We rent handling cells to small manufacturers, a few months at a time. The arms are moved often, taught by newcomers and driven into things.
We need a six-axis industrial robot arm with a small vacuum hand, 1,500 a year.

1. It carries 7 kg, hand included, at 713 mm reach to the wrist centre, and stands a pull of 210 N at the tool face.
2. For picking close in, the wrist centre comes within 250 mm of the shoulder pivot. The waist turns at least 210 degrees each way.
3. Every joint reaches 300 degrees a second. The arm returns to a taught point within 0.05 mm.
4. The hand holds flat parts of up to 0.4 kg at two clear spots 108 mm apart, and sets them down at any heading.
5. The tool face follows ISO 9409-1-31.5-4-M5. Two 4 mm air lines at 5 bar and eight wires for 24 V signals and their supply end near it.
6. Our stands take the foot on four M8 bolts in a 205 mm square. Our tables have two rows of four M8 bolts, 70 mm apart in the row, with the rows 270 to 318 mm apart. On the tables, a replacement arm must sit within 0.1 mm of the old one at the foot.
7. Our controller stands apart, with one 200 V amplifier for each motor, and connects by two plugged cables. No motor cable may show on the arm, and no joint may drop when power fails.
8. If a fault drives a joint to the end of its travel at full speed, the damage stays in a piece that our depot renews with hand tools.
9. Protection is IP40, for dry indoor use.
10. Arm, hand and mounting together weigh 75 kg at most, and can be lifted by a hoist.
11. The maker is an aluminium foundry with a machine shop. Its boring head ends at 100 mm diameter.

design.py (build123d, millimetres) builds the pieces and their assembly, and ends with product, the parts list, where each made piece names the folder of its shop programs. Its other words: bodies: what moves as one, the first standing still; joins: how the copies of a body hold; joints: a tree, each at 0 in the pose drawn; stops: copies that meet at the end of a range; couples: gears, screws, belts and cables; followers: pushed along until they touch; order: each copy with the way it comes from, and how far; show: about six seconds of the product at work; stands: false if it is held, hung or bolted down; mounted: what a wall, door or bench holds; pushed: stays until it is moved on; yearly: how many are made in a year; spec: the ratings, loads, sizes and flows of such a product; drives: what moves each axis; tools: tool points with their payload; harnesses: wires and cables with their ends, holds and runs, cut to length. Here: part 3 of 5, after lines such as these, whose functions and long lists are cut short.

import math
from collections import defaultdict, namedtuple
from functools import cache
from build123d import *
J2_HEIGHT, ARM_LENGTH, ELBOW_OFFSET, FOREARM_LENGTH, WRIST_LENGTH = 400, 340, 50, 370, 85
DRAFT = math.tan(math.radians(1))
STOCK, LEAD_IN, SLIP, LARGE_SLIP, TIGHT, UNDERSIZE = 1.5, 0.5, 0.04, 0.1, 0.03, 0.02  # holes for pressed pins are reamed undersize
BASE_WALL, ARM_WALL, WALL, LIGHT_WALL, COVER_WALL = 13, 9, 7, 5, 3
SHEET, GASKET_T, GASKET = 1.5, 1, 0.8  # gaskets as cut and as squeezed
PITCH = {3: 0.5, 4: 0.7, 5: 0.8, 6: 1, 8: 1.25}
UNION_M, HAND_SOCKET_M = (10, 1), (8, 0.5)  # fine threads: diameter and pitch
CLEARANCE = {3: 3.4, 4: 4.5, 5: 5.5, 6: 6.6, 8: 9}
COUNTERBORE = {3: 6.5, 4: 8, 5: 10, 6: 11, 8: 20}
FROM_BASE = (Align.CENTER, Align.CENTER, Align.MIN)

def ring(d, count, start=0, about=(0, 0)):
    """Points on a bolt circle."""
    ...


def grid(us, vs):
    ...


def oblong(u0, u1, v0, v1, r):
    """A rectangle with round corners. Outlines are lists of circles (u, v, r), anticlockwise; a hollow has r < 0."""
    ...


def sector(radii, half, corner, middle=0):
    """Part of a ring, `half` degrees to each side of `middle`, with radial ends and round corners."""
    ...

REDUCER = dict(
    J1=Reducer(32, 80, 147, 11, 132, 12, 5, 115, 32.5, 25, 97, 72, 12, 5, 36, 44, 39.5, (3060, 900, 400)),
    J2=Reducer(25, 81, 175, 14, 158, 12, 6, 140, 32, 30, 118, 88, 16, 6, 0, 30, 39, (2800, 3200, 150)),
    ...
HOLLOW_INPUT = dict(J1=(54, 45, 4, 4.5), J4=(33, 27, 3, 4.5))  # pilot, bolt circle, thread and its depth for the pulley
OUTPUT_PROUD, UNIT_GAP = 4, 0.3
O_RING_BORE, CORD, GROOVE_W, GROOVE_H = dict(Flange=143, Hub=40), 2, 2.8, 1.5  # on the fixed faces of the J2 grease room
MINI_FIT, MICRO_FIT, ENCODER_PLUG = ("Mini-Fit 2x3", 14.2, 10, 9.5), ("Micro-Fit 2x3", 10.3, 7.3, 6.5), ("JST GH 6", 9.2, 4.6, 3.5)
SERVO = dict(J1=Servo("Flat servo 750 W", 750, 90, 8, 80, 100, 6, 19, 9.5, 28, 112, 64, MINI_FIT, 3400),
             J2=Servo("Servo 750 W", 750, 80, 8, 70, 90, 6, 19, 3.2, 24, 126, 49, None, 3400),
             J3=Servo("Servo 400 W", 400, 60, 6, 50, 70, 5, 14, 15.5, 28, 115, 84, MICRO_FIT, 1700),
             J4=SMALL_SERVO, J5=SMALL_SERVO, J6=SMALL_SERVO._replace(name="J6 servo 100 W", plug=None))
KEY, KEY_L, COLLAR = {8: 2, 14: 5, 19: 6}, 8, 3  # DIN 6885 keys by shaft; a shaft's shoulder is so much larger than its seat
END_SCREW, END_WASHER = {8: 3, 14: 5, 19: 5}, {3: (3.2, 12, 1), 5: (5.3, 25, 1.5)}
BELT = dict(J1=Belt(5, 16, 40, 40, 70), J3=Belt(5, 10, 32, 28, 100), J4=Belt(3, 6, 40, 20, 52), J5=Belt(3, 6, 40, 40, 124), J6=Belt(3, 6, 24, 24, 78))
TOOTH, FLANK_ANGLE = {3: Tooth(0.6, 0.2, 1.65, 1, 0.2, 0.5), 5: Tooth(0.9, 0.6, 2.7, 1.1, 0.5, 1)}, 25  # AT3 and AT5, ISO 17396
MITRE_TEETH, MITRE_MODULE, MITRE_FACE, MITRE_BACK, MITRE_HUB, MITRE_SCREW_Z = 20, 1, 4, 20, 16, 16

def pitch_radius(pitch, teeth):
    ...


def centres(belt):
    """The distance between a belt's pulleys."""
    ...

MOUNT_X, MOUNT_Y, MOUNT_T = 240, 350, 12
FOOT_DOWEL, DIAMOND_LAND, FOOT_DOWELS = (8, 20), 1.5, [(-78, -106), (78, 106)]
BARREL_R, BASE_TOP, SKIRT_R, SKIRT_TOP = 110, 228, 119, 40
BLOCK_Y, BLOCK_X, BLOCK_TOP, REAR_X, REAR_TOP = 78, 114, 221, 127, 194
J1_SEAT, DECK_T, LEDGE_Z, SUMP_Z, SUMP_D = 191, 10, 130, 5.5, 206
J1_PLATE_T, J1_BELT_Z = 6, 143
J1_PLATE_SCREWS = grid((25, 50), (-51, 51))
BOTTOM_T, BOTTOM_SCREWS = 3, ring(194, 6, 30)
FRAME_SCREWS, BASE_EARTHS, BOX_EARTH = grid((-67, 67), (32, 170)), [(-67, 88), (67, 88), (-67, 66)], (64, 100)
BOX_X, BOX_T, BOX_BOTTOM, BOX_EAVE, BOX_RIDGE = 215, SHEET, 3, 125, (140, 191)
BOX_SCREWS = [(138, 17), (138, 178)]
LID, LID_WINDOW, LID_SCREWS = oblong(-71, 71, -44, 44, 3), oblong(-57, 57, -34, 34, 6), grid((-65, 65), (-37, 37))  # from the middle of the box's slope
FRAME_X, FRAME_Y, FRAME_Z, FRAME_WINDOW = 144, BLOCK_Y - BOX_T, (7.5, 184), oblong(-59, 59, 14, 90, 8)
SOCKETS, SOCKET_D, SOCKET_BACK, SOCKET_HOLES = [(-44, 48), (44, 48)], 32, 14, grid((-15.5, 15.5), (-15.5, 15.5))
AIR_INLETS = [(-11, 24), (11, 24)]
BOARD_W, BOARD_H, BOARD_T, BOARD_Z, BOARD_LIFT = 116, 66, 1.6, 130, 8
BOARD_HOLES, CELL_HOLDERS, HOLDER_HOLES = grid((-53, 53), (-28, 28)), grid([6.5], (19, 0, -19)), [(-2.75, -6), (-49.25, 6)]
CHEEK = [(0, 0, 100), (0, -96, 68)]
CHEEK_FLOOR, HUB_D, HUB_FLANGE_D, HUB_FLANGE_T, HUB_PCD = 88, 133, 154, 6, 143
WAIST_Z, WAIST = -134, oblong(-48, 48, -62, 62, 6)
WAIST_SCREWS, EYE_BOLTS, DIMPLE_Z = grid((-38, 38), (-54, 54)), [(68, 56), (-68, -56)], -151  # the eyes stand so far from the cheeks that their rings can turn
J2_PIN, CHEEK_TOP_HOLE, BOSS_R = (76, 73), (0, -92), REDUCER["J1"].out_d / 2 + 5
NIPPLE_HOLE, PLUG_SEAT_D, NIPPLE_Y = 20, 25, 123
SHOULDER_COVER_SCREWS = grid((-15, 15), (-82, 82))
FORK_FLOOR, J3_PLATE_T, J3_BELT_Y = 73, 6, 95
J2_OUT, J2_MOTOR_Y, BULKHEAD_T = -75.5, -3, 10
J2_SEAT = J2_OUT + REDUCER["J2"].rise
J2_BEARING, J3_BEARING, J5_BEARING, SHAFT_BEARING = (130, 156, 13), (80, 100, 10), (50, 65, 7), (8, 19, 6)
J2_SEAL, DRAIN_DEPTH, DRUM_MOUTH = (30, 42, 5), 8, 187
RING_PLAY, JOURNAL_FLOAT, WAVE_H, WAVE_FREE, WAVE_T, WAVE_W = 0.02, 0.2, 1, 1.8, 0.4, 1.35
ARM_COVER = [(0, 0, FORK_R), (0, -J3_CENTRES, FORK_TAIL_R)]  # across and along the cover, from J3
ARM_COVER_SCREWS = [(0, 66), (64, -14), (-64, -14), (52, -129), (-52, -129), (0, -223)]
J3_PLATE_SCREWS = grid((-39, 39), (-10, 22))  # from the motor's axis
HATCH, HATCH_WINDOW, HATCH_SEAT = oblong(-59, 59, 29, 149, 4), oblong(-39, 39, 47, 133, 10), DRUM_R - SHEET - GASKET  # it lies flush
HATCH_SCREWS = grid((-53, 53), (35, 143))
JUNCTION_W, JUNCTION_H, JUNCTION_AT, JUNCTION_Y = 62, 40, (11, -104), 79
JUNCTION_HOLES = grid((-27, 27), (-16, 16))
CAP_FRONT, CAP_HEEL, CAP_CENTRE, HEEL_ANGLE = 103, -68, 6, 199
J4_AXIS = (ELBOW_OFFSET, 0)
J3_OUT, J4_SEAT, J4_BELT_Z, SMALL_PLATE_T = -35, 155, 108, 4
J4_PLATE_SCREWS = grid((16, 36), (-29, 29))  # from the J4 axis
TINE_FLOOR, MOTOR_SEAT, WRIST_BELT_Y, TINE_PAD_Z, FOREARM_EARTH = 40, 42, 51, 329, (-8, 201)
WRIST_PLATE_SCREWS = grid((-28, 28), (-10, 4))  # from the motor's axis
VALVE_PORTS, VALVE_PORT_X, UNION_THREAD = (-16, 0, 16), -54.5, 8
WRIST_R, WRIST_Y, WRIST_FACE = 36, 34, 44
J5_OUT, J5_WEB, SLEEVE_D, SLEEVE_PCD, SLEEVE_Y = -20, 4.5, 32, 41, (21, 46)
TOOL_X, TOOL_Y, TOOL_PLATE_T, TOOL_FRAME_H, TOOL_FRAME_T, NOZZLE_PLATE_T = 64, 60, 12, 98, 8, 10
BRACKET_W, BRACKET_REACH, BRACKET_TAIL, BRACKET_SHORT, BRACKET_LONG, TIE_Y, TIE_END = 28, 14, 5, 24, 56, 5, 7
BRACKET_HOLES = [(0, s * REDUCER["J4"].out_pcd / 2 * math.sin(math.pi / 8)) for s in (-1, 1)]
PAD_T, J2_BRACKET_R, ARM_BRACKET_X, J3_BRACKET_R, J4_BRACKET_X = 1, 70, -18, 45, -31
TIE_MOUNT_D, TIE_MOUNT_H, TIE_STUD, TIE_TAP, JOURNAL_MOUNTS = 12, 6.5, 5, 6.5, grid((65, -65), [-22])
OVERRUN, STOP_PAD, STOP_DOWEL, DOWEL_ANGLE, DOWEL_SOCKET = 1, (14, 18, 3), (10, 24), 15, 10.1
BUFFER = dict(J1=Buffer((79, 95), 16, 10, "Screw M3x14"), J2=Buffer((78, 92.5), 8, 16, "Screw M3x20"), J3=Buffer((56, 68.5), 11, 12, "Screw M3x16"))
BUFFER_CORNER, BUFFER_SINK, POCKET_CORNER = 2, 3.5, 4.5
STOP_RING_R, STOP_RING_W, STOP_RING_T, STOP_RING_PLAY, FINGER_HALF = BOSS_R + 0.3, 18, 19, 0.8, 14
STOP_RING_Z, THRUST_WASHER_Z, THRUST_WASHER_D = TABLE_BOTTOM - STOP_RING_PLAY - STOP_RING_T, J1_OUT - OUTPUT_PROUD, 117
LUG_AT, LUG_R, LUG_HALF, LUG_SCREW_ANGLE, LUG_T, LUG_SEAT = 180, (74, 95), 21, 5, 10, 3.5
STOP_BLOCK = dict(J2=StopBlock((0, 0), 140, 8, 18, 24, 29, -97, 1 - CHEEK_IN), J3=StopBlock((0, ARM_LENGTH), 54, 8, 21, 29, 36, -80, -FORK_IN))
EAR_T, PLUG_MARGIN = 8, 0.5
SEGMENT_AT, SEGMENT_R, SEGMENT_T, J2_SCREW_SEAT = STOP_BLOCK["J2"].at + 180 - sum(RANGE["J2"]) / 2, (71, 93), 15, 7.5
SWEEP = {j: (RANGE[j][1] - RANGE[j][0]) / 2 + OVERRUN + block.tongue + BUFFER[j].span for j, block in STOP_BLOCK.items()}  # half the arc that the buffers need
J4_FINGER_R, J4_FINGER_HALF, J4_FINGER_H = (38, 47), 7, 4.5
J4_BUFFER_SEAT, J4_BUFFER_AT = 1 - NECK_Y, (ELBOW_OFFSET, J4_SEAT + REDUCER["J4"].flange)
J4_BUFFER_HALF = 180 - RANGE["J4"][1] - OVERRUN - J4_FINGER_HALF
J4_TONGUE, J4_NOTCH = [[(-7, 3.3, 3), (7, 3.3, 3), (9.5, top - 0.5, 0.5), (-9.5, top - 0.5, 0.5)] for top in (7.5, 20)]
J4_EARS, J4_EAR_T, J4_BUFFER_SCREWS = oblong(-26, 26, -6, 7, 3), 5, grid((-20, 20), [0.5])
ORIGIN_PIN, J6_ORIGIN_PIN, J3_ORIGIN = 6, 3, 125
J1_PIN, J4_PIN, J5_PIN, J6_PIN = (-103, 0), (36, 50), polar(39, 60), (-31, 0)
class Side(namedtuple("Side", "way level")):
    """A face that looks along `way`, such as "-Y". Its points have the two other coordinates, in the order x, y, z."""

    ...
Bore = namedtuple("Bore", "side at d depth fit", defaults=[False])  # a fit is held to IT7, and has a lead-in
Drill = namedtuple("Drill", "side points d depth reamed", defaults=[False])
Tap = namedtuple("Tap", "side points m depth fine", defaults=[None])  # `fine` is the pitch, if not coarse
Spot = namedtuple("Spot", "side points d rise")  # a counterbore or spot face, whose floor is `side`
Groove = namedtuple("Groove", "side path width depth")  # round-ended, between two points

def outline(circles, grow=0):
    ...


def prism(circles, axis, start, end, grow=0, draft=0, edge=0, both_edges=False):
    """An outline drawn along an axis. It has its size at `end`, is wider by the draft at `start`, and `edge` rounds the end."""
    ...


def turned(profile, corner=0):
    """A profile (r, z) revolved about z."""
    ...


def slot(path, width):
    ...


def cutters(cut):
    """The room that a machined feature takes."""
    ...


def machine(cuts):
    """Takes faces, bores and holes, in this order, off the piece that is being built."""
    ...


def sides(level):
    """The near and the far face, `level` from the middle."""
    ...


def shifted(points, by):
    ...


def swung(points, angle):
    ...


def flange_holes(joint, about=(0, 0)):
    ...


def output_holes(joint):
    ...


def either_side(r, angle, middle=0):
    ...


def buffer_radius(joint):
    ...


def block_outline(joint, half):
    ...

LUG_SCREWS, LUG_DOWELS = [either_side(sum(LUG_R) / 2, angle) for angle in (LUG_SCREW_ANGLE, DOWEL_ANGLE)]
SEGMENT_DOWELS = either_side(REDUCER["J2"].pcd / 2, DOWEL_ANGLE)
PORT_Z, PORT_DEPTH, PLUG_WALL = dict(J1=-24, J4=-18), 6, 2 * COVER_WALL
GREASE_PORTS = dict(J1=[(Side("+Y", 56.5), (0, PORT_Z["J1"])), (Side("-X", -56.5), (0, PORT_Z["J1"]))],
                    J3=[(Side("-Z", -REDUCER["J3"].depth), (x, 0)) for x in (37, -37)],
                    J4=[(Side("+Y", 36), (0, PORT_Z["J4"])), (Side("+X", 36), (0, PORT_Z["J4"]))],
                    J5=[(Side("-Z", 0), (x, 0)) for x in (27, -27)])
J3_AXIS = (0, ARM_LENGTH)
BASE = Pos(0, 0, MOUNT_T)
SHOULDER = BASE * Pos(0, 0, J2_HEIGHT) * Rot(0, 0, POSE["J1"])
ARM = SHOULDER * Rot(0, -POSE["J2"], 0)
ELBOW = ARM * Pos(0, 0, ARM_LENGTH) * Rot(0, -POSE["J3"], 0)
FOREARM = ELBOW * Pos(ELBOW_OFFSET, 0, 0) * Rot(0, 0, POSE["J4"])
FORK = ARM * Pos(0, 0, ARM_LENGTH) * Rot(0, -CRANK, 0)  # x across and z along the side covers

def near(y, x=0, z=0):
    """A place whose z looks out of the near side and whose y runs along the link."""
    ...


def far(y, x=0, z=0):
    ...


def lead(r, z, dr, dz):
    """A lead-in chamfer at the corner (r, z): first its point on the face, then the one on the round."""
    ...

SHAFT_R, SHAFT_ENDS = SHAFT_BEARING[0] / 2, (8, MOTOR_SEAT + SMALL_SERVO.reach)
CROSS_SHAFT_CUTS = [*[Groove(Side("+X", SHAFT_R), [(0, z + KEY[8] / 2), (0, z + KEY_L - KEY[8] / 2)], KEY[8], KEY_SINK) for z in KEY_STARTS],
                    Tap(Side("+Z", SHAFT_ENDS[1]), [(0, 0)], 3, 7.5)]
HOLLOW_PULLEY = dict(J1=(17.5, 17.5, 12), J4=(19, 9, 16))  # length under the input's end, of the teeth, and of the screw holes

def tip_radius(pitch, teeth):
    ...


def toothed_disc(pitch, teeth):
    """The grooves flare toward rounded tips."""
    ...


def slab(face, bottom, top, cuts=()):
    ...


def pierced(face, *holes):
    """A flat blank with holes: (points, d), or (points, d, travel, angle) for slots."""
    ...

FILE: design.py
# ================================================================ end stops
def stop_ring_outline(half=FINGER_HALF):
    with BuildSketch() as shape:
        Circle(LUG_R[1])
        Polygon((0, 0), *either_side(2 * LUG_R[1], -half), align=None, mode=Mode.INTERSECT)
        Circle(BOSS_R + STOP_RING_W)
        fillet([v for v in shape.vertices() if abs(v.Y) > 1 and v.X < LUG_R[0]], POCKET_CORNER)
    return shape.sketch.face()


RING_RECESS = THRUST_WASHER_Z + SHEET - STOP_RING_Z  # it hangs over the reducer's housing
STOP_RING_CUTS = [Bore(Side("-Z", 0), (0, 0), THRUST_WASHER_D + 2, RING_RECESS, fit=True),
                  Bore(Side("-Z", RING_RECESS), (0, 0), 2 * STOP_RING_R, STOP_RING_T - RING_RECESS + 0.25, fit=True)]


def make_stop_ring():
    return slab(stop_ring_outline(), 0, STOP_RING_T, STOP_RING_CUTS)


def thrust_washer_blank():
    return pierced(outline([(0, 0, THRUST_WASHER_D / 2)]), ([(0, 0)], 2 * STOP_RING_R))


def make_thrust_washer():
    """The stop ring glides on it."""
    return slab(thrust_washer_blank(), 0, SHEET)


def dowelled(thickness, seat, screws, dowels):
    """Holes for sunk screws, which hold a stop down, and for pressed dowels, which take the blow."""
    return [Spot(Side("+Z", seat), screws, COUNTERBORE[6], thickness - seat), Drill(Side("+Z", seat), screws, CLEARANCE[6], seat + 0.5),
            Drill(Side("+Z", thickness), dowels, STOP_DOWEL[0] - UNDERSIZE, thickness + 1.5, True)]


LUG_CUTS = dowelled(LUG_T, LUG_SEAT, LUG_SCREWS, LUG_DOWELS)


def stop_lug_blank():
    return outline(sector(LUG_R, LUG_HALF, 2.5))


def make_stop_lug():
    return slab(stop_lug_blank(), 0, LUG_T, LUG_CUTS)


SEGMENT_HOLES, SEGMENT_SEAT = swung(flange_holes("J2")[:3], -SEGMENT_AT), 9
SEGMENT_CUTS = dowelled(SEGMENT_T, SEGMENT_SEAT, SEGMENT_HOLES, SEGMENT_DOWELS)


def stop_segment_blank():
    return outline(sector(SEGMENT_R, 180 - SWEEP["J2"], 1))


def make_stop_segment():
    return slab(stop_segment_blank(), 0, SEGMENT_T, SEGMENT_CUTS)


def buffer_angle(joint):
    return STOP_BLOCK[joint].tongue + BUFFER[joint].span / 2


def block_tiers(joint):
    """Outline, foot and top of tongue, plug and ears; z = 0 is the seat."""
    block, buffer = STOP_BLOCK[joint], BUFFER[joint]
    root = block.seat - block.root
    return [(sector(buffer.radii, block.tongue, 1), root - buffer.height, root), (block_outline(joint, block.plug), root, 0), (block_outline(joint, block.ears), 0, EAR_T)]


def block_cuts(joint):
    block = STOP_BLOCK[joint]
    return [Drill(Side("+Z", EAR_T), either_side(buffer_radius(joint), block.screws), CLEARANCE[6], EAR_T + 0.5),
            Tap(Side("-Z", block.seat - block.root), either_side(buffer_radius(joint), buffer_angle(joint)), 3, 9)]


def stop_block(joint):
    with BuildPart() as block:
        for circles, foot, top in block_tiers(joint):
            add(prism(circles, "Z", foot, top))
        machine(block_cuts(joint))
    return block.part


def make_j2_stop_block():
    return stop_block("J2")


def make_j3_stop_block():
    return stop_block("J3")


def buffer_blank(joint):
    return outline(sector(BUFFER[joint].radii, BUFFER[joint].span / 2, BUFFER_CORNER))


def buffer_cuts(joint):
    grip = BUFFER[joint].height - BUFFER_SINK
    seat = Side("+Z", grip), [(buffer_radius(joint), 0)]
    return [Spot(*seat, COUNTERBORE[3], BUFFER_SINK), Drill(*seat, CLEARANCE[3], grip + 0.5)]


def stop_buffer(joint):
    return slab(buffer_blank(joint), 0, BUFFER[joint].height, buffer_cuts(joint))


def make_j1_buffer():
    return stop_buffer("J1")


def make_j2_buffer():
    return stop_buffer("J2")


def make_j3_buffer():
    return stop_buffer("J3")


J4_SCREW_AT = J4_BUFFER_SEAT + REDUCER["J4"].pcd / 2
J4_BUFFER_CUTS = [Groove(Side("-Y", 0.3), [(0, J4_SCREW_AT), (0, J4_SCREW_AT - 12)], 8, 3.3),  # passes over the head of a reducer screw
                  Drill(Side("+Z", J4_EAR_T), J4_BUFFER_SCREWS, CLEARANCE[3], J4_EAR_T + 0.5)]


def make_j4_buffer():
    """Its tongue has radial sides where the finger lands; z = 0 is the seat."""
    with BuildPart() as buffer:
        add(prism(J4_TONGUE, "Z", -19, 0))
        add(prism(shifted(sector((J4_FINGER_R[0] - 0.5, 60), J4_BUFFER_HALF, 0.5, 90), (0, J4_BUFFER_SEAT)), "Y", 0, 8), mode=Mode.INTERSECT)
        add(prism(J4_EARS, "Z", 0, J4_EAR_T))
        machine(J4_BUFFER_CUTS)
    return buffer.part


def stop_pad_blank():
    return outline(oblong(-STOP_PAD[0] / 2, STOP_PAD[0] / 2, -STOP_PAD[1] / 2, STOP_PAD[1] / 2, 2))


def make_stop_pad():
    return slab(stop_pad_blank(), 0, STOP_PAD[2])


# ================================================================ motor plates: origin on the motor, the belt runs toward -x
MotorPlate = namedtuple("MotorPlate", "servo thickness outline slots m holes bracket")
J1_CENTRES, J4_CENTRES = centres(BELT["J1"]), centres(BELT["J4"])
J1_PLATE = MotorPlate("J1", J1_PLATE_T, [(-53, -52, 6), (40, -52, 6), (40, 52, 6), (-53, 52, 6)],
                      shifted(J1_PLATE_SCREWS, (-J1_CENTRES, 0)), 5, (grid([36], (-48, 48)), 6), None)  # a spring balance hooks into the holes, from behind, to tension the belt
J3_PLATE = MotorPlate("J3", J3_PLATE_T, [(-28, -40, 6), (11, -40, 6), (26, -26, 7), (26, 26, 7), (11, 40, 6), (-28, 40, 6)], swung(J3_PLATE_SCREWS, 90), 4, None, None)
J4_PLATE = MotorPlate("J4", SMALL_PLATE_T, [(-64, -12, 4), (-23, -30, 4), (8, -30, 4), (16.3, -16.3, 4), (16.3, 16.3, 4), (8, 30, 4), (-23, 30, 4), (-64, 12, 4)],
                      shifted(J4_PLATE_SCREWS, (-J4_CENTRES, 0)), 3, ([(-J4_CENTRES, 0)], 24), J4_BRACKET_X - J4_CENTRES)
WRIST_PLATE = MotorPlate("J5", SMALL_PLATE_T, [(-17, -17, 4), (-7, -29, 4), (15, -27, 6), (15, 27, 6), (-7, 29, 4), (-17, 17, 4)], swung(WRIST_PLATE_SCREWS, 90), 3, None, None)
BELT_TRAVEL = 3


def plate_blank(plate):
    holes = [([(0, 0)], SERVO[plate.servo].pilot + 0.3), (plate.slots, CLEARANCE[plate.m], BELT_TRAVEL, 0)]
    return pierced(outline(plate.outline), *holes, *([plate.holes] if plate.holes else []))


def plate_cuts(plate):
    motor, top = SERVO[plate.servo], Side("+Z", plate.thickness)
    bracket = [Tap(top, shifted(BRACKET_HOLES, (plate.bracket, 0)), 4, plate.thickness + 2)] if plate.bracket else []
    return [Tap(top, ring(motor.pcd, 4, 45), motor.m, plate.thickness + 2), *bracket]


def motor_plate(plate):
    return slab(plate_blank(plate), 0, plate.thickness, plate_cuts(plate))


def make_j1_motor_plate():
    return motor_plate(J1_PLATE)


def make_j3_motor_plate():
    return motor_plate(J3_PLATE)


def make_j4_motor_plate():
    return motor_plate(J4_PLATE)


def make_wrist_motor_plate():
    return motor_plate(WRIST_PLATE)


# ================================================================ lids, gaskets and bent sheet
def hatch_blank():
    return pierced(outline(HATCH), (HATCH_SCREWS, CLEARANCE[4]))


def waist_plate_blank():
    return pierced(outline(WAIST), (WAIST_SCREWS, CLEARANCE[4]))


def bottom_plate_blank():
    return pierced(outline([(0, 0, SUMP_D / 2)]), (BOTTOM_SCREWS, CLEARANCE[4]))


def battery_lid_blank():
    return pierced(outline(LID), (LID_SCREWS, CLEARANCE[3]))


def make_battery_lid():
    return slab(battery_lid_blank(), 0, BOX_T)


def make_hatch():
    return slab(hatch_blank(), 0, SHEET)


def make_waist_plate():
    return slab(waist_plate_blank(), 0, SHEET)


def make_bottom_plate():
    return slab(bottom_plate_blank(), 0, BOTTOM_T)


def gasket(rim, width, screws, m, bars=()):
    with BuildSketch() as blank:
        add(outline(rim, -0.3))
        add(outline(rim, -width) if min(r for _, _, r in rim) > width else outline(bars[0]), mode=Mode.SUBTRACT)
        with Locations(*screws):
            Circle(m + 2)
        for bar in bars[1:]:
            add(outline(bar))
        add(outline(rim, -0.3), mode=Mode.INTERSECT)
    return pierced(blank.sketch.face(), (screws, CLEARANCE[m]))


def shoulder_gasket_blank():
    return gasket(CHEEK, WALL, SHOULDER_COVER_SCREWS, 3, [None, *(oblong(-110, 110, z - 3, z + 3, 1) for _, z in SHOULDER_COVER_SCREWS[:2])])


def arm_gasket_blank():
    return gasket(ARM_COVER, 6, ARM_COVER_SCREWS, 4)


def hatch_gasket_blank():
    return gasket(HATCH, 13, HATCH_SCREWS, 4, [HATCH_WINDOW])


def make_shoulder_gasket():
    return slab(shoulder_gasket_blank(), 0, GASKET_T)


def make_arm_gasket():
    return slab(arm_gasket_blank(), 0, GASKET_T)


def make_hatch_gasket():
    return slab(hatch_gasket_blank(), 0, GASKET_T)


def tie_strip(start, end):
    """A strip along x whose end has two necks for cable ties."""
    with BuildSketch() as strip:
        with Locations((start, 0)):
            Rectangle(end - start, BRACKET_W, align=(Align.MIN, Align.CENTER))
        fillet(strip.vertices().group_by(Axis.X)[-1], 2)
        with Locations(*grid([end - TIE_END], (-BRACKET_W / 2, BRACKET_W / 2))):
            RectangleRounded(5, BRACKET_W - 4 * TIE_Y + 3, 1, mode=Mode.SUBTRACT)
        with Locations((end - TIE_END, 0)):
            RectangleRounded(5, 3, 1, mode=Mode.SUBTRACT)
    return strip.sketch.face()


def bent_section(points, t):
    """The section of a sheet along a middle line, with inside radii of one thickness."""
    with BuildSketch() as section:
        with BuildLine() as middle:
            FilletPolyline(*points, radius=1.5 * t)
        trace(middle.edges(), line_width=t)
    return section.sketch.face()


def cable_bracket(length):
    with BuildPart() as bracket:
        extrude(Plane.XZ * bent_section([(-BRACKET_TAIL, SHEET / 2), (BRACKET_REACH, SHEET / 2), (BRACKET_REACH, -5)], SHEET), BRACKET_W / 2, both=True)
        extrude(Plane((BRACKET_REACH, 0, 0), (0, 0, -1), (1, 0, 0)) * tie_strip(5, length), SHEET / 2, both=True)
        with Locations(*BRACKET_HOLES):
            Hole(CLEARANCE[4] / 2)
    return bracket.part


def make_short_bracket():
    return cable_bracket(BRACKET_SHORT)


def make_long_bracket():
    return cable_bracket(BRACKET_LONG)


def tie_pad_blank():
    """Overhangs a bracket's edges, so that no wire lies on steel."""
    with BuildSketch() as pad:
        RectangleRounded(2 * TIE_END + 4, BRACKET_W + 1, 3)
        with Locations((0, -BRACKET_W / 2), (0, BRACKET_W / 2)):
            SlotOverall(BRACKET_W - 4 * TIE_Y + 3, 4, rotation=90, mode=Mode.SUBTRACT)
        Circle(2, mode=Mode.SUBTRACT)
    return pad.sketch.face()


def make_tie_pad():
    return slab(tie_pad_blank(), 0, PAD_T)


CLINCH_D, POST_D, POST_H, STANDOFFS = 4.2, 7.1, 8, shifted(BOARD_HOLES, (0, BOARD_Z))
FLOOR_X, FLOOR_Y, FLOOR_NECK, FLOOR_TOP = BOX_X - BOX_T - 0.9, FRAME_Y - 0.3, FRAME_Y - 4, BOX_BOTTOM + 2 * SHEET  # the frame's long flange is the floor of the box
FRAME_CUTS = [Drill(side, BOX_SCREWS, CLINCH_D, SHEET + 1) for side in sides(FRAME_Y)]


def make_connector_frame():
    x, y, floor = REAR_X + SHEET / 2, FRAME_Y - SHEET / 2, BOX_BOTTOM + SHEET / 2
    with BuildPart() as frame:
        extrude(Plane.XZ * bent_section([(x, FRAME_Z[0] + 2), (x, floor), (FLOOR_X, floor)], SHEET), FLOOR_Y, both=True)
        with Locations(*[(x, s * FRAME_Y, FLOOR_TOP) for s in (-1, 1)]):  # bend reliefs
            Box(2 * SHEET, 2 * (FRAME_Y - FLOOR_NECK), 5, align=FROM_BASE, mode=Mode.SUBTRACT)
        extrude(Pos(0, 0, FRAME_Z[0]) * bent_section([(FRAME_X, -y), (x, -y), (x, y), (FRAME_X, y)], SHEET), FRAME_Z[1] - FRAME_Z[0], dir=(0, 0, 1))
        with BuildSketch(Plane.YZ.offset(REAR_X)):
            add(outline(FRAME_WINDOW))
            with Locations(*FRAME_SCREWS, *BASE_EARTHS):
                Circle(CLEARANCE[4] / 2)
            with Locations(*STANDOFFS):
                Circle(CLINCH_D / 2)
        extrude(amount=SHEET, mode=Mode.SUBTRACT)
        machine(FRAME_CUTS)
    return frame.part


BOX_FRONT, BOX_BACK = REAR_X + 0.5, BOX_X - BOX_T / 2
BOX_ROOF = [(BOX_BACK, BOX_EAVE - 4), (BOX_BACK, BOX_EAVE), BOX_RIDGE, (BOX_FRONT, BOX_RIDGE[1])]
BOX_SIDE = [(BOX_X - 4, BOX_BOTTOM), (BOX_X - 4, BOX_EAVE + 3.5), (BOX_RIDGE[0], BOX_RIDGE[1] + BOX_T / 2), (BOX_FRONT, BOX_RIDGE[1] + BOX_T / 2), (BOX_FRONT, BOX_BOTTOM)]
BOX_ROOF_Y, BOX_NECK_Y = FRAME_Y - 0.2, FRAME_Y - 3
BOX_HOLES = [(SOCKETS, SOCKET_D + 0.5), ([p for at in SOCKETS for p in shifted(SOCKET_HOLES, at)], CLEARANCE[3]), (AIR_INLETS, UNION_M[0] + 0.2), ([BOX_EARTH], POST_D)]
SLOPE = Plane(((BOX_BACK + BOX_RIDGE[0]) / 2, 0, (BOX_EAVE + BOX_RIDGE[1]) / 2), (0, 1, 0), (BOX_RIDGE[1] - BOX_EAVE, 0, BOX_BACK - BOX_RIDGE[0]))

def make_connector_box():
    y = FRAME_Y + BOX_T / 2
    with BuildPart() as box:
        extrude(Plane.XZ * bent_section(BOX_ROOF, BOX_T), BOX_ROOF_Y, both=True)
        with Locations(*[(BOX_BACK, s * FRAME_Y, BOX_EAVE - 3) for s in (-1, 1)]):  # corner reliefs
            Box(4, 2 * (FRAME_Y - BOX_NECK_Y), 2, mode=Mode.SUBTRACT)
        back = bent_section([(BOX_X - 4, -y), (BOX_BACK, -y), (BOX_BACK, y), (BOX_X - 4, y)], BOX_T)
        extrude(Pos(0, 0, BOX_BOTTOM) * back, BOX_ROOF[0][1] - BOX_BOTTOM, dir=(0, 0, 1))
        with BuildSketch(Plane.XZ.offset(y), Plane.XZ.offset(-y)):
            Polygon(*BOX_SIDE, align=None)
            with Locations(*BOX_SCREWS):
                Circle(CLEARANCE[3] / 2 + 0.2, mode=Mode.SUBTRACT)
        extrude(amount=BOX_T / 2, both=True)
        with BuildSketch(Plane.YZ.offset(BOX_BACK)):
            for points, d in BOX_HOLES:
                with Locations(*points):
                    Circle(d / 2)
        extrude(amount=BOX_T, both=True, mode=Mode.SUBTRACT)
        with BuildSketch(SLOPE):  # the cells are changed through this window
            add(outline(LID_WINDOW))
            with Locations(*LID_SCREWS):
                Circle(CLINCH_D / 2)
        extrude(amount=BOX_T, both=True, mode=Mode.SUBTRACT)
    return box.part


CORNER_SEAL_T = 6


def corner_seal_blank():
    """Closes the bend relief at an eave of the box from inside."""
    x, rise = BOX_X - BOX_T, (BOX_RIDGE[1] - BOX_EAVE) / (BOX_BACK - BOX_RIDGE[0])
    with BuildSketch() as blank:
        Polygon((x, BOX_EAVE - 12), (x, BOX_EAVE - 0.3), (x - 14, BOX_EAVE - 0.3 + 14 * rise), (x - 14, BOX_EAVE - 12), align=None)
        fillet(blank.vertices(), 1.5)
    return blank.sketch.face()


def make_corner_seal():
    return slab(corner_seal_blank(), 0, CORNER_SEAL_T)


def circuit_board(width, height, holes, holders=()):
    with BuildPart() as board:
        Box(width, height, BOARD_T, align=FROM_BASE)
        with Locations(*holes):
            Hole(1.6)
        for at in holders:
            with Locations(*shifted(HOLDER_HOLES, at)):
                Hole(1.3)
    return board.part


def make_battery_board():
    return circuit_board(BOARD_W, BOARD_H, BOARD_HOLES, CELL_HOLDERS)


def make_junction_board():
    return circuit_board(JUNCTION_W, JUNCTION_H, JUNCTION_HOLES)


# ================================================================ bought units
def shaft_section(d):
    with BuildSketch() as section:
        Circle(d / 2)
        Rectangle(d / 2 + 0.4 * KEY[d], KEY[d], align=(Align.MIN, Align.CENTER))
    return section.sketch.face()


def threads(points, m, start, end, male=False, fine=None):
    return [dict(male=male, d=m, pitch=fine or PITCH[m], **{"from": [x, y, start], "to": [x, y, end]}) for x, y in points]


def tapped(holes):
    for hole in holes:
        start, end = Vector(hole["from"]), Vector(hole["to"])
        with Locations(Plane(start, z_dir=end - start)):
            Cylinder(hole["d"] / 2, (end - start).length, align=FROM_BASE, mode=Mode.SUBTRACT)


def gear_levels(joint):
    """Pitch radius; floor of the gear room, top of the teeth, underside of the output ring."""
    unit = REDUCER[joint]
    floor, ring_bottom = 3 - unit.depth, unit.rise - 2 * unit.out_m - 3
    return unit.out_d / 2 - 3 if joint == "J2" else unit.size * 1.27, floor, floor + 0.55 * (ring_bottom - floor), ring_bottom


def output_threads(joint):
    unit = REDUCER[joint]
    return threads(output_holes(joint), unit.out_m, unit.rise, unit.rise - (1.5 if unit.bore else 2) * unit.out_m)


J2_SHAFT_END = J2_SEAT - J2_MOTOR_Y + SERVO["J2"].reach


def input_threads(joint):
    unit = REDUCER[joint]
    if unit.bore:
        _, pcd, m, depth = HOLLOW_INPUT[joint]
        return threads(ring(pcd, 6), m, -unit.tail, depth - unit.tail)
    return threads([(0, 0)], END_SCREW[unit.shaft], -unit.tail, 2.5 * END_SCREW[unit.shaft] - unit.tail) if joint in ("J3", "J5") else []


def port_threads(joint):
    mouths = [(side.at(at)[0].position, side.normal) for side, at in GREASE_PORTS.get(joint, [])]
    return [dict(male=False, d=6, pitch=PITCH[6], **{"from": list(mouth), "to": list(mouth - out * PORT_DEPTH)}) for mouth, out in mouths]


def input_journal(joint):
    """The diameter at which the input passes its housing."""
    shaft = REDUCER[joint].shaft
    return shaft + COLLAR * (shaft in KEY)


def groove(face, bottom):
    middle = O_RING_BORE[face] + CORD
    return Pos(0, 0, bottom) * make_sleeve(middle - GROOVE_W, middle + GROOVE_W, GROOVE_H)


def make_o_ring(bore):
    with BuildPart() as o_ring:
        Torus((bore + CORD) / 2, CORD / 2)
    return o_ring.part


def make_reducer_housing(joint):
    """Circular spline or pin ring, and the outer ring of the output bearing."""
    u, (r, floor, teeth, ring_bottom) = REDUCER[joint], gear_levels(joint)
    spigot = (u.body - SLIP) / 2
    top, upper, hole, race = u.rise - OUTPUT_PROUD, spigot if u.pcd else u.od / 2, input_journal(joint) / 2 + UNIT_GAP, u.out_d / 2 + UNIT_GAP
    waist = [] if u.pcd else [(spigot, 1), (upper, 1)]
    with BuildPart() as housing:
        add(turned([(hole, -u.depth), *lead(spigot, -u.depth, -1, 1), *waist, *lead(upper, top, -1, -1)[::-1], (race, top), (race, ring_bottom - UNIT_GAP),
                    (r + 2, ring_bottom - UNIT_GAP), (r + 2, teeth), (r + UNIT_GAP, teeth), (r + UNIT_GAP, floor), (hole, floor)]))
        with BuildSketch():
            if u.pcd:
                Circle(u.od / 2)
            else:
                RectangleRounded(2 * WRIST_R, 2 * WRIST_Y, 4)
            Circle(r + 3, mode=Mode.SUBTRACT)
            with Locations(*flange_holes(joint)):
                Circle(CLEARANCE[u.m] / 2, mode=Mode.SUBTRACT)
        extrude(amount=u.flange)
        if not u.depth:  # the belt runs over the heads
            machine([Spot(Side("-Z", u.m), flange_holes(joint)[1:], 2 * u.m, u.m)])
        if joint == "J2":
            add(groove("Flange", 0), mode=Mode.SUBTRACT)
            machine([Drill(Side("-X", -spigot), [(0, -DRAIN_DEPTH)], 4, spigot - r),
                     Spot(Side("+Z", J2_SCREW_SEAT), flange_holes(joint)[3:], COUNTERBORE[u.m], u.flange - J2_SCREW_SEAT),
                     Drill(Side("+Z", u.flange), swung(SEGMENT_DOWELS, SEGMENT_AT), DOWEL_SOCKET, STOP_DOWEL[1] - SEGMENT_T + 1)])
        if joint == "J6":  # open to the grease of the wrist
            machine([Drill(Side("-Z", -u.depth), ring(19, 4), 4, 3), Drill(Side("+Z", top), [J6_PIN], J6_ORIGIN_PIN, 5)])
        for side, at in GREASE_PORTS.get(joint, []):
            end = side.out(-PORT_DEPTH).at(at)[0].position
            machine([Spot(side, [at], 10, 2)])
            with Locations(Plane(end, z_dir=(-end.X, -end.Y, 0))):
                Cylinder(1.5, math.hypot(end.X, end.Y) - r, align=FROM_BASE, mode=Mode.SUBTRACT)
        tapped(port_threads(joint))
    return housing.part


def make_reducer_output(joint):
    """Output ring with the flexspline."""
    u, (r, floor, _, ring_bottom) = REDUCER[joint], gear_levels(joint)
    hole = u.shaft / 2 + UNIT_GAP if u.bore else 0
    with BuildPart() as output:
        add(turned([(hole, ring_bottom), (r - 0.8, ring_bottom), (r - 0.8, floor + 0.5), (r, floor + 0.5), (r, ring_bottom), (u.out_d / 2, ring_bottom),
                    *lead(u.out_d / 2, u.rise, -1, -1)[::-1], (hole, u.rise)]))
        tapped(output_threads(joint))
    return output.part


def make_j2_carrier():
    """Output flange with the cranks and cycloid discs, drawn as one."""
    u, (r, floor, teeth, ring_bottom) = REDUCER["J2"], gear_levels("J2")
    hole = u.shaft / 2 + 1
    with BuildPart() as carrier:
        add(turned([(hole, floor + 1), (r, floor + 1), (r, ring_bottom), (u.out_d / 2, ring_bottom), *lead(u.out_d / 2, u.rise, -1, -1)[::-1],
                    (7, u.rise), (7, teeth + 2), (hole, teeth + 2)]))
        tapped(output_threads("J2"))
        add(groove("Hub", u.rise - GROOVE_H), mode=Mode.SUBTRACT)
    return carrier.part


def make_j2_input_shaft():
    u, teeth = REDUCER["J2"], gear_levels("J2")[2]
    with BuildPart() as shaft:
        add(prism([(0, 0, u.shaft / 2)], "Z", teeth, -u.tail, edge=1.5))  # the seal runs on this hub, clear of the motor's key
        extrude(Pos(0, 0, J2_SHAFT_END) * shaft_section(SERVO["J2"].shaft), u.tail, dir=(0, 0, -1), mode=Mode.SUBTRACT)
        machine([Spot(Side("+Z", J2_SHAFT_END + 3), [(0, 0)], 12, 15), Drill(Side("+Z", J2_SHAFT_END + 3), [(0, 0)], CLEARANCE[5], 4)])
    return shaft.part


def make_wave_generator(joint):
    u, (r, floor, teeth, _) = REDUCER[joint], gear_levels(joint)
    with BuildPart() as generator:
        add(prism([(0, 0, r - 0.8 - UNIT_GAP)], "Z", floor + 1, teeth, edge=1, both_edges=True))
        if u.bore:
            add(prism([(0, 0, u.shaft / 2)], "Z", -u.tail, u.rise - 1))
            add(prism([(0, 0, HOLLOW_INPUT[joint][0] / 2)], "Z", -u.tail, -u.depth - UNIT_GAP))
            Hole(u.bore / 2)
        else:  # pulley or gear is keyed, and stands on a shoulder
            seat = SLEEVE_Y[0] - SHAFT_ENDS[0] if joint == "J6" else SERVO[joint].reach - SERVO[joint].shoulder
            add(prism([(0, 0, input_journal(joint) / 2)], "Z", seat - u.tail, teeth))
            extrude(Pos(0, 0, -u.tail) * (outline([(0, 0, SHAFT_R)]) if joint == "J6" else shaft_section(u.shaft)), seat, dir=(0, 0, 1))
        if joint == "J6":  # its key goes in after the shim
            add(Pos(0, 0, -WRIST_FACE) * cutters(CROSS_SHAFT_CUTS[0])[0], mode=Mode.SUBTRACT)
        tapped(input_threads(joint))
    return generator.part


POWER_V, ENCODER_V = -6, 7  # along the terminal block


def rotor_profile(joint, gap):
    """Shaft, magnets, brake disc and encoder disc."""
    m = SERVO[joint]
    r, steps = m.shaft / 2 + gap, []
    for radius, start, end in ((0.24, 0.12, 0.48), (0.27, 0.66, 0.69), (0.2, 0.89, 0.9)):
        steps += [(r, gap - start * m.length), (radius * m.square + gap, gap - start * m.length), (radius * m.square + gap, -gap - end * m.length), (r, -gap - end * m.length)]
    return [(0, 3), (r, 3), *steps[:-1], (0, steps[-1][1])]


def rotor_threads(joint):
    m = SERVO[joint]
    return threads([(0, 0)], END_SCREW[m.shaft], m.reach, m.reach - 2.5 * END_SCREW[m.shaft])


def make_servo_stator(joint):
    m = SERVO[joint]
    r, brake, cap = m.square / 2 - 1, 0.54 * m.length, 0.82 * m.length
    with BuildPart() as stator:
        add(turned([(0, 2.5), (m.pilot / 2, 2.5), (m.pilot / 2, 0), (r, 0), (r, 0.6 - brake), (r - 0.6, -brake), (r, -0.6 - brake), (r, -cap),
                    (0.38 * m.square, -cap - 1), (0.36 * m.square, 2 - m.length), (0.36 * m.square - 2, -m.length), (0, -m.length)]))
        with BuildSketch():
            RectangleRounded(m.square, m.square, m.m - 1)
            with Locations(*ring(m.pcd, 4, 45)):
                Circle(CLEARANCE[m.m] / 2, mode=Mode.SUBTRACT)
        extrude(amount=-m.flange)
        with Locations((m.square / 4, 0, -m.socket)):  # terminal block
            Box(m.square / 2, 28 if m.square > 40 else 25, 14)
        for v, (_, width, height, depth) in ((POWER_V, m.plug), (ENCODER_V, ENCODER_PLUG)) if m.plug else ():
            with Locations((m.square / 2, v, -m.socket)):
                Box(2 * depth, width, height, mode=Mode.SUBTRACT)
        add(turned(rotor_profile(joint, UNIT_GAP)), mode=Mode.SUBTRACT)
    return stator.part


def make_servo_rotor(joint):
    m = SERVO[joint]
    with BuildPart() as rotor:
        add(turned(rotor_profile(joint, 0)))
        add(prism([(0, 0, (m.shaft + COLLAR) / 2)], "Z", 2.5 + UNIT_GAP, m.shoulder))
        extrude(Pos(0, 0, m.shoulder) * shaft_section(m.shaft), m.reach - m.shoulder, dir=(0, 0, 1))
        tapped(rotor_threads(joint))
    return rotor.part


BELT_LEVEL = dict(J1=J1_BELT_Z - LEDGE_Z + J1_PLATE_T, J3=J3_BELT_Y - FORK_FLOOR, J4=J4_BELT_Z - CAP_FRONT + SMALL_PLATE_T,
                  J5=WRIST_BELT_Y - MOTOR_SEAT, J6=WRIST_BELT_Y - MOTOR_SEAT)  # above the motor's flange


def make_stock_pulley(joint, teeth):
    """Flanged, with bore and keyway right through; z = 0 is the belt's middle."""
    belt, tooth = BELT[joint], TOOTH[BELT[joint].pitch]
    half = belt.width / 2 + 0.5
    with BuildPart() as pulley:
        extrude(toothed_disc(belt.pitch, teeth), half, both=True)
        with Locations(*[(0, 0, s * (half + tooth.flange / 2)) for s in (-1, 1)]):
            Cylinder(tip_radius(belt.pitch, teeth) + 2, tooth.flange)
        extrude(shaft_section(SERVO[joint].shaft), belt.width, both=True, mode=Mode.SUBTRACT)
    return pulley.part


def belt_point(belt, s, h):
    """The point s along the pitch line, clockwise from the top of the driven pulley, and h outside it."""
    r1, r2, c = pitch_radius(belt.pitch, belt.driven), pitch_radius(belt.pitch, belt.driver), centres(belt)
    a = math.asin((r1 - r2) / c)
    run, wrap = c * math.cos(a), r2 * (math.pi - 2 * a)
    if s < run:
        return (r1 + h) * math.sin(a) + s * math.cos(a), (r1 + h) * math.cos(a) - s * math.sin(a)
    if s < run + wrap:
        t = math.pi / 2 - a - (s - run) / r2
        return c + (r2 + h) * math.cos(t), (r2 + h) * math.sin(t)
    s -= run + wrap
    if s < run:
        return c + (r2 + h) * math.sin(a) - s * math.cos(a), -(r2 + h) * math.cos(a) - s * math.sin(a)
    t = a - math.pi / 2 - (s - run) / r1
    return (r1 + h) * math.cos(t), (r1 + h) * math.sin(t)


def pulley_phases(belt):
    """The turns that put a groove of the driven and of the driving pulley under a tooth of the belt."""
    x1, y1 = belt_point(belt, (belt.teeth - 0.5) * belt.pitch, 0)
    x2, y2 = belt_point(belt, (centres(belt) // belt.pitch + 2.5) * belt.pitch, 0)
    return Rot(0, 0, math.degrees(math.atan2(y1, x1))), Rot(0, 0, math.degrees(math.atan2(y2, x2 - centres(belt))))


def make_belt(joint):
    belt, tooth = BELT[joint], TOOTH[BELT[joint].pitch]
    land, tip, narrow = 0.03 - tooth.land, 0.1 - tooth.land - tooth.depth, tooth.floor / 2 - 0.1
    wide = narrow + (land - tip) * math.tan(math.radians(FLANK_ANGLE))
    form = [(-wide, land), (-narrow, tip), (narrow, tip), (wide, land)]
    back = outline([(0, 0, pitch_radius(belt.pitch, belt.driven)), (centres(belt), 0, pitch_radius(belt.pitch, belt.driver))], tooth.back)
    teeth = Wire.make_polygon([belt_point(belt, (k + 0.5) * belt.pitch + s, h) for k in range(belt.teeth) for s, h in form])
    with BuildPart() as loop:
        extrude(Pos(0, 0, -belt.width / 2) * Face(back.outer_wire(), [teeth]), belt.width, dir=(0, 0, 1), clean=False)
    return loop.part


MITRE_THREAD = [dict(male=False, d=3, pitch=PITCH[3], **{"from": [MITRE_HUB / 2, 0, MITRE_SCREW_Z], "to": [2, 0, MITRE_SCREW_Z]})]


def make_mitre_gear():
    """Straight teeth that run to the cone's tip at the origin."""
    r, lean = MITRE_TEETH * MITRE_MODULE / 2, math.sqrt(0.5)
    toe, root = 1 - MITRE_FACE * lean / r, (r - 1.25 * lean, r + 1.25 * lean)
    flank = [(0.93, -1.5), (0.9, -0.7), (0.73, 0), (0.55, 0.5), (0.3, 1)]
    heel = [Vector(r + h * lean, w, r - h * lean) for w, h in flank + [(-w, h) for w, h in flank[::-1]]]
    tooth = Solid.make_loft([Wire.make_polygon([p * f for p in heel]) for f in (0.99, toe + 0.01)], ruled=True)
    with BuildPart() as gear:
        add(turned([(SHAFT_R, root[1] * toe), (root[0] * toe, root[1] * toe), root, (MITRE_HUB / 2, 2 * r - MITRE_HUB / 2), (MITRE_HUB / 2, MITRE_BACK), (SHAFT_R, MITRE_BACK)]))
        with PolarLocations(0, MITRE_TEETH):
            add(tooth)
        extrude(shaft_section(SHAFT_BEARING[0]), MITRE_BACK, dir=(0, 0, 1), mode=Mode.SUBTRACT)
        tapped(MITRE_THREAD)
    return gear.part


def make_key():
    return slab(slot(grid([0], (KEY[8] / 2, KEY_L - KEY[8] / 2)), KEY[8]), 0, KEY[8])


def make_bearing_ring(sizes, outer):
    """A thin section bearing's row of balls is a ridge on the inner ring, which runs in the outer ring's raceway."""
    bore, outside, width = sizes
    play, seat = (0.05, outside / 2) if outer else (0, bore / 2)
    middle, crest = [bore / 2 + (outside - bore) * share + play for share in (0.16, 0.36)]
    low, high = 0.35 * width - play, 0.65 * width + play
    balls = [] if sizes == SHAFT_BEARING else [(middle, low), (crest, low), (crest, high), (middle, high)]
    return turned([(seat, 0), (middle, 0), *balls, (middle, width), (seat, width)], 0.3)


def make_wave_spring(bore):
    """A little higher than its gap, so that the crests press on ring and shoulder."""
    waves, rise = round(bore / 8), (WAVE_H - WAVE_T) / 2 + 0.1
    rims = [Edge.make_spline([(x, y, rise * (1 + math.cos(k * math.pi / 3)) - 0.1) for k, (x, y) in enumerate(ring(d, 6 * waves))], periodic=True)
            for d in (bore + 0.1, bore + 0.1 + 2 * WAVE_W)]
    with BuildPart() as spring:
        extrude(Face.make_surface_from_curves(*rims), WAVE_T, dir=(0, 0, 1))
    return spring.part


def make_shaft_seal():
    """Rim and lip as moulded, before the bore and the hub squeeze them."""
    r0, r1, width = J2_SEAL[0] / 2 - 0.2, J2_SEAL[1] / 2 + 0.1, J2_SEAL[2]
    return turned([(r0 + 1, 0), (r1, 0), (r1, width), (r1 - 1.5, width), (r1 - 1.5, 1.5), (r0 + 2.5, 1.5), (r0 + 2.5, width - 0.5), (r0, width - 1), (r0, width - 2)])


def make_screw(standard, m, length):
    key = {3: 2.5, 4: 3, 5: 4, 6: 5, 8: 6}[m] if standard == "ISO4762" else {3: 2, 4: 2.5, 5: 3}[m] if standard == "ISO7380" else m / 2
    head = dict(ISO4762=[(m / 2, 0), (0.75 * m + 0.5, 0), (0.75 * m + 0.5, 0.9 * m), (0.65 * m + 0.5, m), (0, m)],
                ISO7380=[(m / 2, 0), (0.95 * m, 0), (0.95 * m, 0.08 * m), (0.78 * m, 0.33 * m), (0.4 * m, 0.55 * m), (0, 0.55 * m)],
                ISO4026=[(m / 2, 0), (0, 0)])[standard]
    with BuildPart() as screw:
        add(turned([(0, -length), (0.38 * m, -length), (m / 2, 0.12 * m - length), *head]))
        with BuildSketch(Plane.XY.offset(head[-1][1])):
            RegularPolygon(key / 2, 6, major_radius=False)
        extrude(amount=-0.6 * key, mode=Mode.SUBTRACT)
    return screw.part


def make_sleeve(bore, outside, length):
    """Washers, shims and standoffs."""
    return turned([(bore / 2, 0), (outside / 2, 0), (outside / 2, length), (bore / 2, length)])


def make_dowel(d, length):
    r = (d + 0.01) / 2  # m6
    return turned([(0, 0), *lead(r, 0, -0.6, 2), *lead(r, length, -0.6, -2)[::-1], (0, length)])


def make_foot_dowel():
    """Its shank is pressed into the plate; the foot slips over its head."""
    (d, length), head = FOOT_DOWEL, (FOOT_DOWEL[0] - SLIP) / 2
    shank = (d + 0.01) / 2  # m6
    return turned([(0, 0), *lead(shank, 0, -0.6, 2), (shank, MOUNT_T), (head, MOUNT_T), *lead(head, length, -2, -4)[::-1], (0, length)])


def make_diamond_pin():
    """The head keeps two lands, square to y."""
    r = (FOOT_DOWEL[0] - SLIP) / 2
    tip = math.sqrt(r ** 2 - DIAMOND_LAND ** 2 / 4) + DIAMOND_LAND / 2 * math.sqrt(3)
    with BuildPart() as pin:
        add(make_foot_dowel())
        with BuildSketch(Plane.XY.offset(MOUNT_T)):
            Circle(2 * r)
            Polygon((tip / math.sqrt(3), 0), (0, tip), (-tip / math.sqrt(3), 0), (0, -tip), align=None, mode=Mode.SUBTRACT)
        extrude(amount=FOOT_DOWEL[1], mode=Mode.SUBTRACT)
    return pin.part


SOCKET_THREADS, SOCKET_PINS = threads(SOCKET_HOLES, 3, 0, -4), [(0, 0), *ring(7.5, 6), *ring(15, 12), *ring(22.5, 18)]


def make_panel_socket():
    with BuildPart() as socket:
        add(turned([(0, -SOCKET_BACK), (13, -SOCKET_BACK), (15, -4), (SOCKET_D / 2, -4), (SOCKET_D / 2, 18), (14, 18), (14, 6), (0, 6)]))
        with BuildSketch():
            RectangleRounded(40, 40, 4)
        extrude(amount=-4)
        tapped(SOCKET_THREADS)
        with BuildSketch(Plane.XY.offset(6)):
            with Locations(*SOCKET_PINS):
                Circle(0.7)
            with Locations((0, 14)):  # key
                Rectangle(2.5, 2)
        extrude(amount=8)
    return socket.part


UNION_OUT, UNION_IN, WASHER_T, THIN_NUT_H = 13, 12, 1.6, 5


def make_union(bore, thread):
    """Air unions and the hand socket: a body with a fine thread through the wall, hexagon outside."""
    r, core = thread[0] / 2, (thread[0] - 1.2 * thread[1]) / 2
    with BuildPart() as union:
        add(turned([(bore / 2, -UNION_IN), (core, -UNION_IN), (core, -UNION_THREAD), (r, -UNION_THREAD), (r, 1), (4.7, 1), (4.7, UNION_OUT - 3), (3.2, UNION_OUT - 3),
                    (3.2, UNION_OUT - 1.5), (4.7, UNION_OUT - 1.5), (4.7, UNION_OUT), (bore / 2, UNION_OUT)]))
        with BuildSketch():
            RegularPolygon(r + 1, 6, major_radius=False)
            Circle(3, mode=Mode.SUBTRACT)
        extrude(amount=4)
    return union.part


def make_thin_nut():
    with BuildPart() as nut:
        with BuildSketch():
            RegularPolygon(8, 6, major_radius=False)
            Circle(UNION_M[0] / 2, mode=Mode.SUBTRACT)
        extrude(amount=THIN_NUT_H)
    return nut.part


def make_clinch_nut():
    return turned([(1.5, -0.9), (CLINCH_D / 2, -0.9), (CLINCH_D / 2, 0), (3.15, 0), (3.15, 1.5), (1.5, 1.5)])


DRAIN_L = 5


def make_drain_plug():
    return make_screw("ISO4026", 6, DRAIN_L)


def make_grease_nipple():
    with BuildPart() as nipple:
        add(turned([(1, -5), (3, -5), (3, 4), (2.4, 7), (3.25, 8), (3.25, 10), (2, 12), (1, 12)]))
        with BuildSketch():
            RegularPolygon(4, 6, major_radius=False)
            Circle(2, mode=Mode.SUBTRACT)
        extrude(amount=3)
    return nipple.part


def make_grease_cap():
    return turned([(3.25, 5), (8, 5), (8, 8.5), (7.5, 9), (5, 10), (4.5, 13.5), (4, 14), (0, 14), (0, 12), (3.25, 12), (3.25, 8), (2.75, 7.3), (2.75, 6)])


LOCK_WASHER_T, EARTH_SCREW_L = 0.8, 8


def make_earth_screw():
    """Its toothed lock washer is captive under the head; z = 0 is the washer's underside."""
    with BuildPart() as screw:
        with BuildSketch():
            Circle(4.25)
            with PolarLocations(4.25, 8):
                Rectangle(2, 1.2, mode=Mode.SUBTRACT)
        extrude(amount=LOCK_WASHER_T)
        add(Pos(0, 0, LOCK_WASHER_T) * make_screw("ISO7380", 4, EARTH_SCREW_L))
    return screw.part


def make_hole_plug():
    """Its slit skirt has a barb behind the cover's wall."""
    r, wall = NIPPLE_HOLE / 2, 2 * COVER_WALL + 0.3
    with BuildPart() as plug:
        add(turned([(0, 0), (r - 1.2, 0), (r - 1.2, -wall - 2), (r - 0.5, -wall - 2), (r + 0.5, -wall), (r, -wall), (r, 0), (r + 2, 0), (r + 1, 1.2), (0, 1.5)]))
        with BuildSketch():
            with PolarLocations(r, 6):
                Rectangle(4, 2)
        extrude(amount=-wall - 2, mode=Mode.SUBTRACT)
    return plug.part


NOZZLE_TOP, FILTER_TOP, STEM_END = -34, -40, 30


def make_cup_holder(top, body):
    """A push-in port, a body, an M8 thread and a barbed stem for the cup."""
    with BuildPart() as holder:
        add(turned([(1.2, top), (5, top), (5, top + 9), *body, (4, 0), (4, NOZZLE_PLATE_T), (3, NOZZLE_PLATE_T),
                    (3, STEM_END - 3), (3.6, STEM_END - 3), (3, STEM_END), (1.2, STEM_END)]))
        with BuildSketch(Plane.XY.offset(top + 3)):
            RegularPolygon(6.5, 6, major_radius=False)
            Circle(3, mode=Mode.SUBTRACT)
        extrude(amount=5)
    return holder.part


def make_nozzle():
    return make_cup_holder(NOZZLE_TOP, [(3.5, NOZZLE_TOP + 10), (3.5, -4), (6, -4), (6, 0)])


def make_vacuum_filter():
    return make_cup_holder(FILTER_TOP, [(5, -26), (19, -26), (20.5, -24.5), (20.5, 0)])


def make_suction_cup():
    return turned([(2.7, -6), (5.5, -6), (5.5, 1), (4, 3), (7.5, 8), (6.5, 8), (1.2, 3), (1.2, 0), (3, 0), (3.6, -3), (2.7, -3)])


def make_tie_mount():
    """It screws in by its stud. The bundle lies along y, and the tie passes under the bridge."""
    with BuildPart() as mount:
        add(turned([(0, -TIE_STUD), (1.5, -TIE_STUD), (2, 0.5 - TIE_STUD), (2, 0), (TIE_MOUNT_D / 2, 0), (TIE_MOUNT_D / 2, 3), (0, 3)]))
        Box(6, 9, TIE_MOUNT_H, align=FROM_BASE)
        with Locations((0, 0, TIE_MOUNT_H - 3.3)):
            Box(6, 5, 1.8, align=FROM_BASE, mode=Mode.SUBTRACT)
    return mount.part


LABEL_W, LABEL_Z = 62, (168, 208)


def make_rating_plate():
    low, high = [BARREL_R + 0.7 * DRAFT * (BASE_TOP + STOCK - z) for z in LABEL_Z]
    with BuildPart() as label:
        add(turned([(low, LABEL_Z[0]), (low + 0.3, LABEL_Z[0]), (high + 0.3, LABEL_Z[1]), (high, LABEL_Z[1])]))
        Box(LABEL_W, 2 * BARREL_R, BASE_TOP, align=(Align.CENTER, Align.MAX, Align.MIN), mode=Mode.INTERSECT)
    return label.part


# ================================================================ where each copy sits, on which body, and in which order it goes in
PLACES, BODIES = defaultdict(list), defaultdict(list, base=[])


def point(frame, *at):
    return list((frame * Pos(*at)).position)


def way(frame, *along):
    return list(Vector(point(frame, *along)) - frame.position)


def copy(piece, body, at):
    PLACES[piece].append(at)
    BODIES[body].append(f"{piece}-{len(PLACES[piece])}")
    return BODIES[body][-1]


def step(names, frame, along, travel):
    return {"put": names, "from": way(frame, *along), "travel": travel}


def put(piece, body, at, travel):
    """One copy, which comes from its own +z, or from -z if the travel is negative."""
    return step([copy(piece, body, at)], at, (0, 0, math.copysign(1, travel)), abs(travel))


def group(name, steps, frame, along, travel):
    return [{"group": name, "steps": steps}, step(["@" + name], frame, along, travel)]


def screws(piece, body, frame, side, points, travel=30):
    """Screws whose heads bear on `side`."""
    return step([copy(piece, body, frame * at) for at in side.at(*points)], frame, side.normal, travel)


def bearing(name, outer_body, inner_body, at, travel):
    return step([copy(name + " outer", outer_body, at), copy(name + " inner", inner_body, at)], at, (0, 0, math.copysign(1, travel)), abs(travel))


def reducer_parts(joint):
    return [f"{joint} {part}" for part in ("reducer housing", *(("carrier", "input shaft") if joint == "J2" else ("flexspline", "wave generator")))]


def grease_ports(joint, body, travel):
    return [screws(piece, body, PLACES[f"{joint} reducer housing"][0], side, [at], travel) for piece, (side, at) in zip(("Grease nipple", "Drain plug"), GREASE_PORTS[joint])]


def reducer(joint, body, at, output_body, output_at, input_at, travel):
    parts = [copy(*part) for part in zip(reducer_parts(joint), (body, output_body, f"{joint} input"), (at, output_at, input_at))]
    return step(parts, at, (0, 0, math.copysign(1, travel)), abs(travel))


def servo(joint, body, rotor_body, rotor_at, travel):
    name = SERVO[joint].name
    MOTORS[joint] = [copy(name + " stator", body, MOTOR_AT[joint]), copy(name + " rotor", rotor_body, rotor_at)]
    return step(MOTORS[joint], rotor_at, (0, 0, -1), travel)


def bracket(piece, body, place, side, screw="Button M4x6"):
    at = BRACKET_AT[place]
    BRACKETS[place] = copy(piece, body, at)
    length = BRACKET_LONG if piece == "Long bracket" else BRACKET_SHORT
    PAD_AT[place] = at * Pos(BRACKET_REACH + SHEET / 2, 0, TIE_END - length) * Rot(0, 90, 0)
    return [*group(f"{place} bracket", [{"put": [BRACKETS[place]]}, put("Tie pad", body, PAD_AT[place], 10)], at, side.normal, 30),
            screws(screw, body, at, side, BRACKET_HOLES, 12)]


def buffers(joint, body, frame, angle):
    """A buffer to each side of the frame's x, and its screw."""
    return [step([copy(f"{joint} buffer", body, frame * Rot(0, 0, s * angle)) for s in (1, -1)], frame, (0, 0, 1), 30),
            screws(BUFFER[joint].screw, body, frame, Side("+Z", BUFFER[joint].height - BUFFER_SINK), either_side(buffer_radius(joint), angle))]


def block_with_buffers(joint, body, link):
    block = STOP_BLOCK[joint]
    at = link * near(block.seat, *block.axis) * Rot(0, 0, block.at)
    root = at * Pos(0, 0, block.seat - block.root) * Rot(180, 0, 0)
    return [*group(f"{joint} stop block", [{"put": [copy(f"{joint} stop block", body, at)]}, *buffers(joint, body, root, buffer_angle(joint))], at, (0, 0, 1), 55),
            screws("Screw M6x20", body, at, Side("+Z", EAR_T), either_side(buffer_radius(joint), block.screws))]


def with_dowels(piece, body, at, thickness, dowels):
    pins = screws("Stop dowel", body, at, Side("+Z", thickness - STOP_DOWEL[1]), dowels)
    return group(piece.lower(), [{"put": [copy(piece, body, at)]}, pins], at, (0, 0, 1), 30)


# Belt stages: origin on the driven axis in the plane of the motor's flange, x toward the motor, z along its shaft.
STAGE = dict(J1=BASE * Pos(0, 0, LEDGE_Z - J1_PLATE_T), J3=FORK * near(-FORK_FLOOR) * Rot(0, 0, -90), J4=ELBOW * Pos(*J4_AXIS, CAP_FRONT - SMALL_PLATE_T),
             J5=FOREARM * near(-MOTOR_SEAT, 0, FOREARM_LENGTH) * Rot(0, 0, -90), J6=FOREARM * far(MOTOR_SEAT, 0, FOREARM_LENGTH) * Rot(0, 0, -90))
PLATE_AT = {j: at * Pos(centres(BELT[j]), 0, 0) for j, at in STAGE.items()}
DRIVEN = {j: at * pulley_phases(BELT[j])[0] for j, at in STAGE.items()}
MOTOR_AT = {j: PLATE_AT[j] * Rot(0, 0, turn) for j, turn in dict(J1=0, J3=0, J4=90, J5=-90, J6=90).items()}  # x is the way its sockets look
MOTOR_AT["J2"] = ARM * near(J2_MOTOR_Y) * Rot(0, 0, -90)
MOTORS, BRACKETS, PAD_AT, OVER, UNDER = {}, {}, {}, Side("+Z", SHEET), Side("-Z", 0)
PULLEYS = {f"{j} input": f"{j} pulley-1" for j in HOLLOW_PULLEY}


def pulley_name(joint, teeth):
    return f"Pulley AT{BELT[joint].pitch} {teeth}T"


def pulley(joint, body, at, teeth):
    """A screw and washer in the shaft's end clamp the pulley on the shaft's shoulder."""
    m, top = END_SCREW[SERVO[joint].shaft], 2 * BELT_LEVEL[joint] - SERVO[joint].shoulder
    wheel = put(pulley_name(joint, teeth), body, at * Pos(0, 0, BELT_LEVEL[joint]), 22)
    PULLEYS[body] = wheel["put"][0]
    return [wheel, put(f"End washer M{m}", body, at * Pos(0, 0, top), 10), put("Button M3x8" if m == 3 else "Button M5x12", body, at * Pos(0, 0, top + END_WASHER[m][2]), 15)]


def motor_on_plate(joint, body, plate, screw):
    motor, rotor_at = SERVO[joint], PLATE_AT[joint] * pulley_phases(BELT[joint])[1]
    return [put(plate, body, PLATE_AT[joint], 10), servo(joint, body, f"{joint} rotor", rotor_at, 30),
            screws(screw, body, PLATE_AT[joint], Side("-Z", -motor.flange), ring(motor.pcd, 4, 45), 18), *pulley(joint, f"{joint} rotor", rotor_at, BELT[joint].driver)]


def belt(joint, body):
    return {"put": [copy(f"{joint} belt", body, STAGE[joint] * Pos(0, 0, BELT_LEVEL[joint]))], "in_place": "wound"}


J2_JOURNAL_AT, J3_JOURNAL_AT, HUB_AT = SHOULDER * far(CHEEK_FLOOR), ARM * far(FORK_FLOOR, *J3_AXIS), SHOULDER * near(-CHEEK_FLOOR)
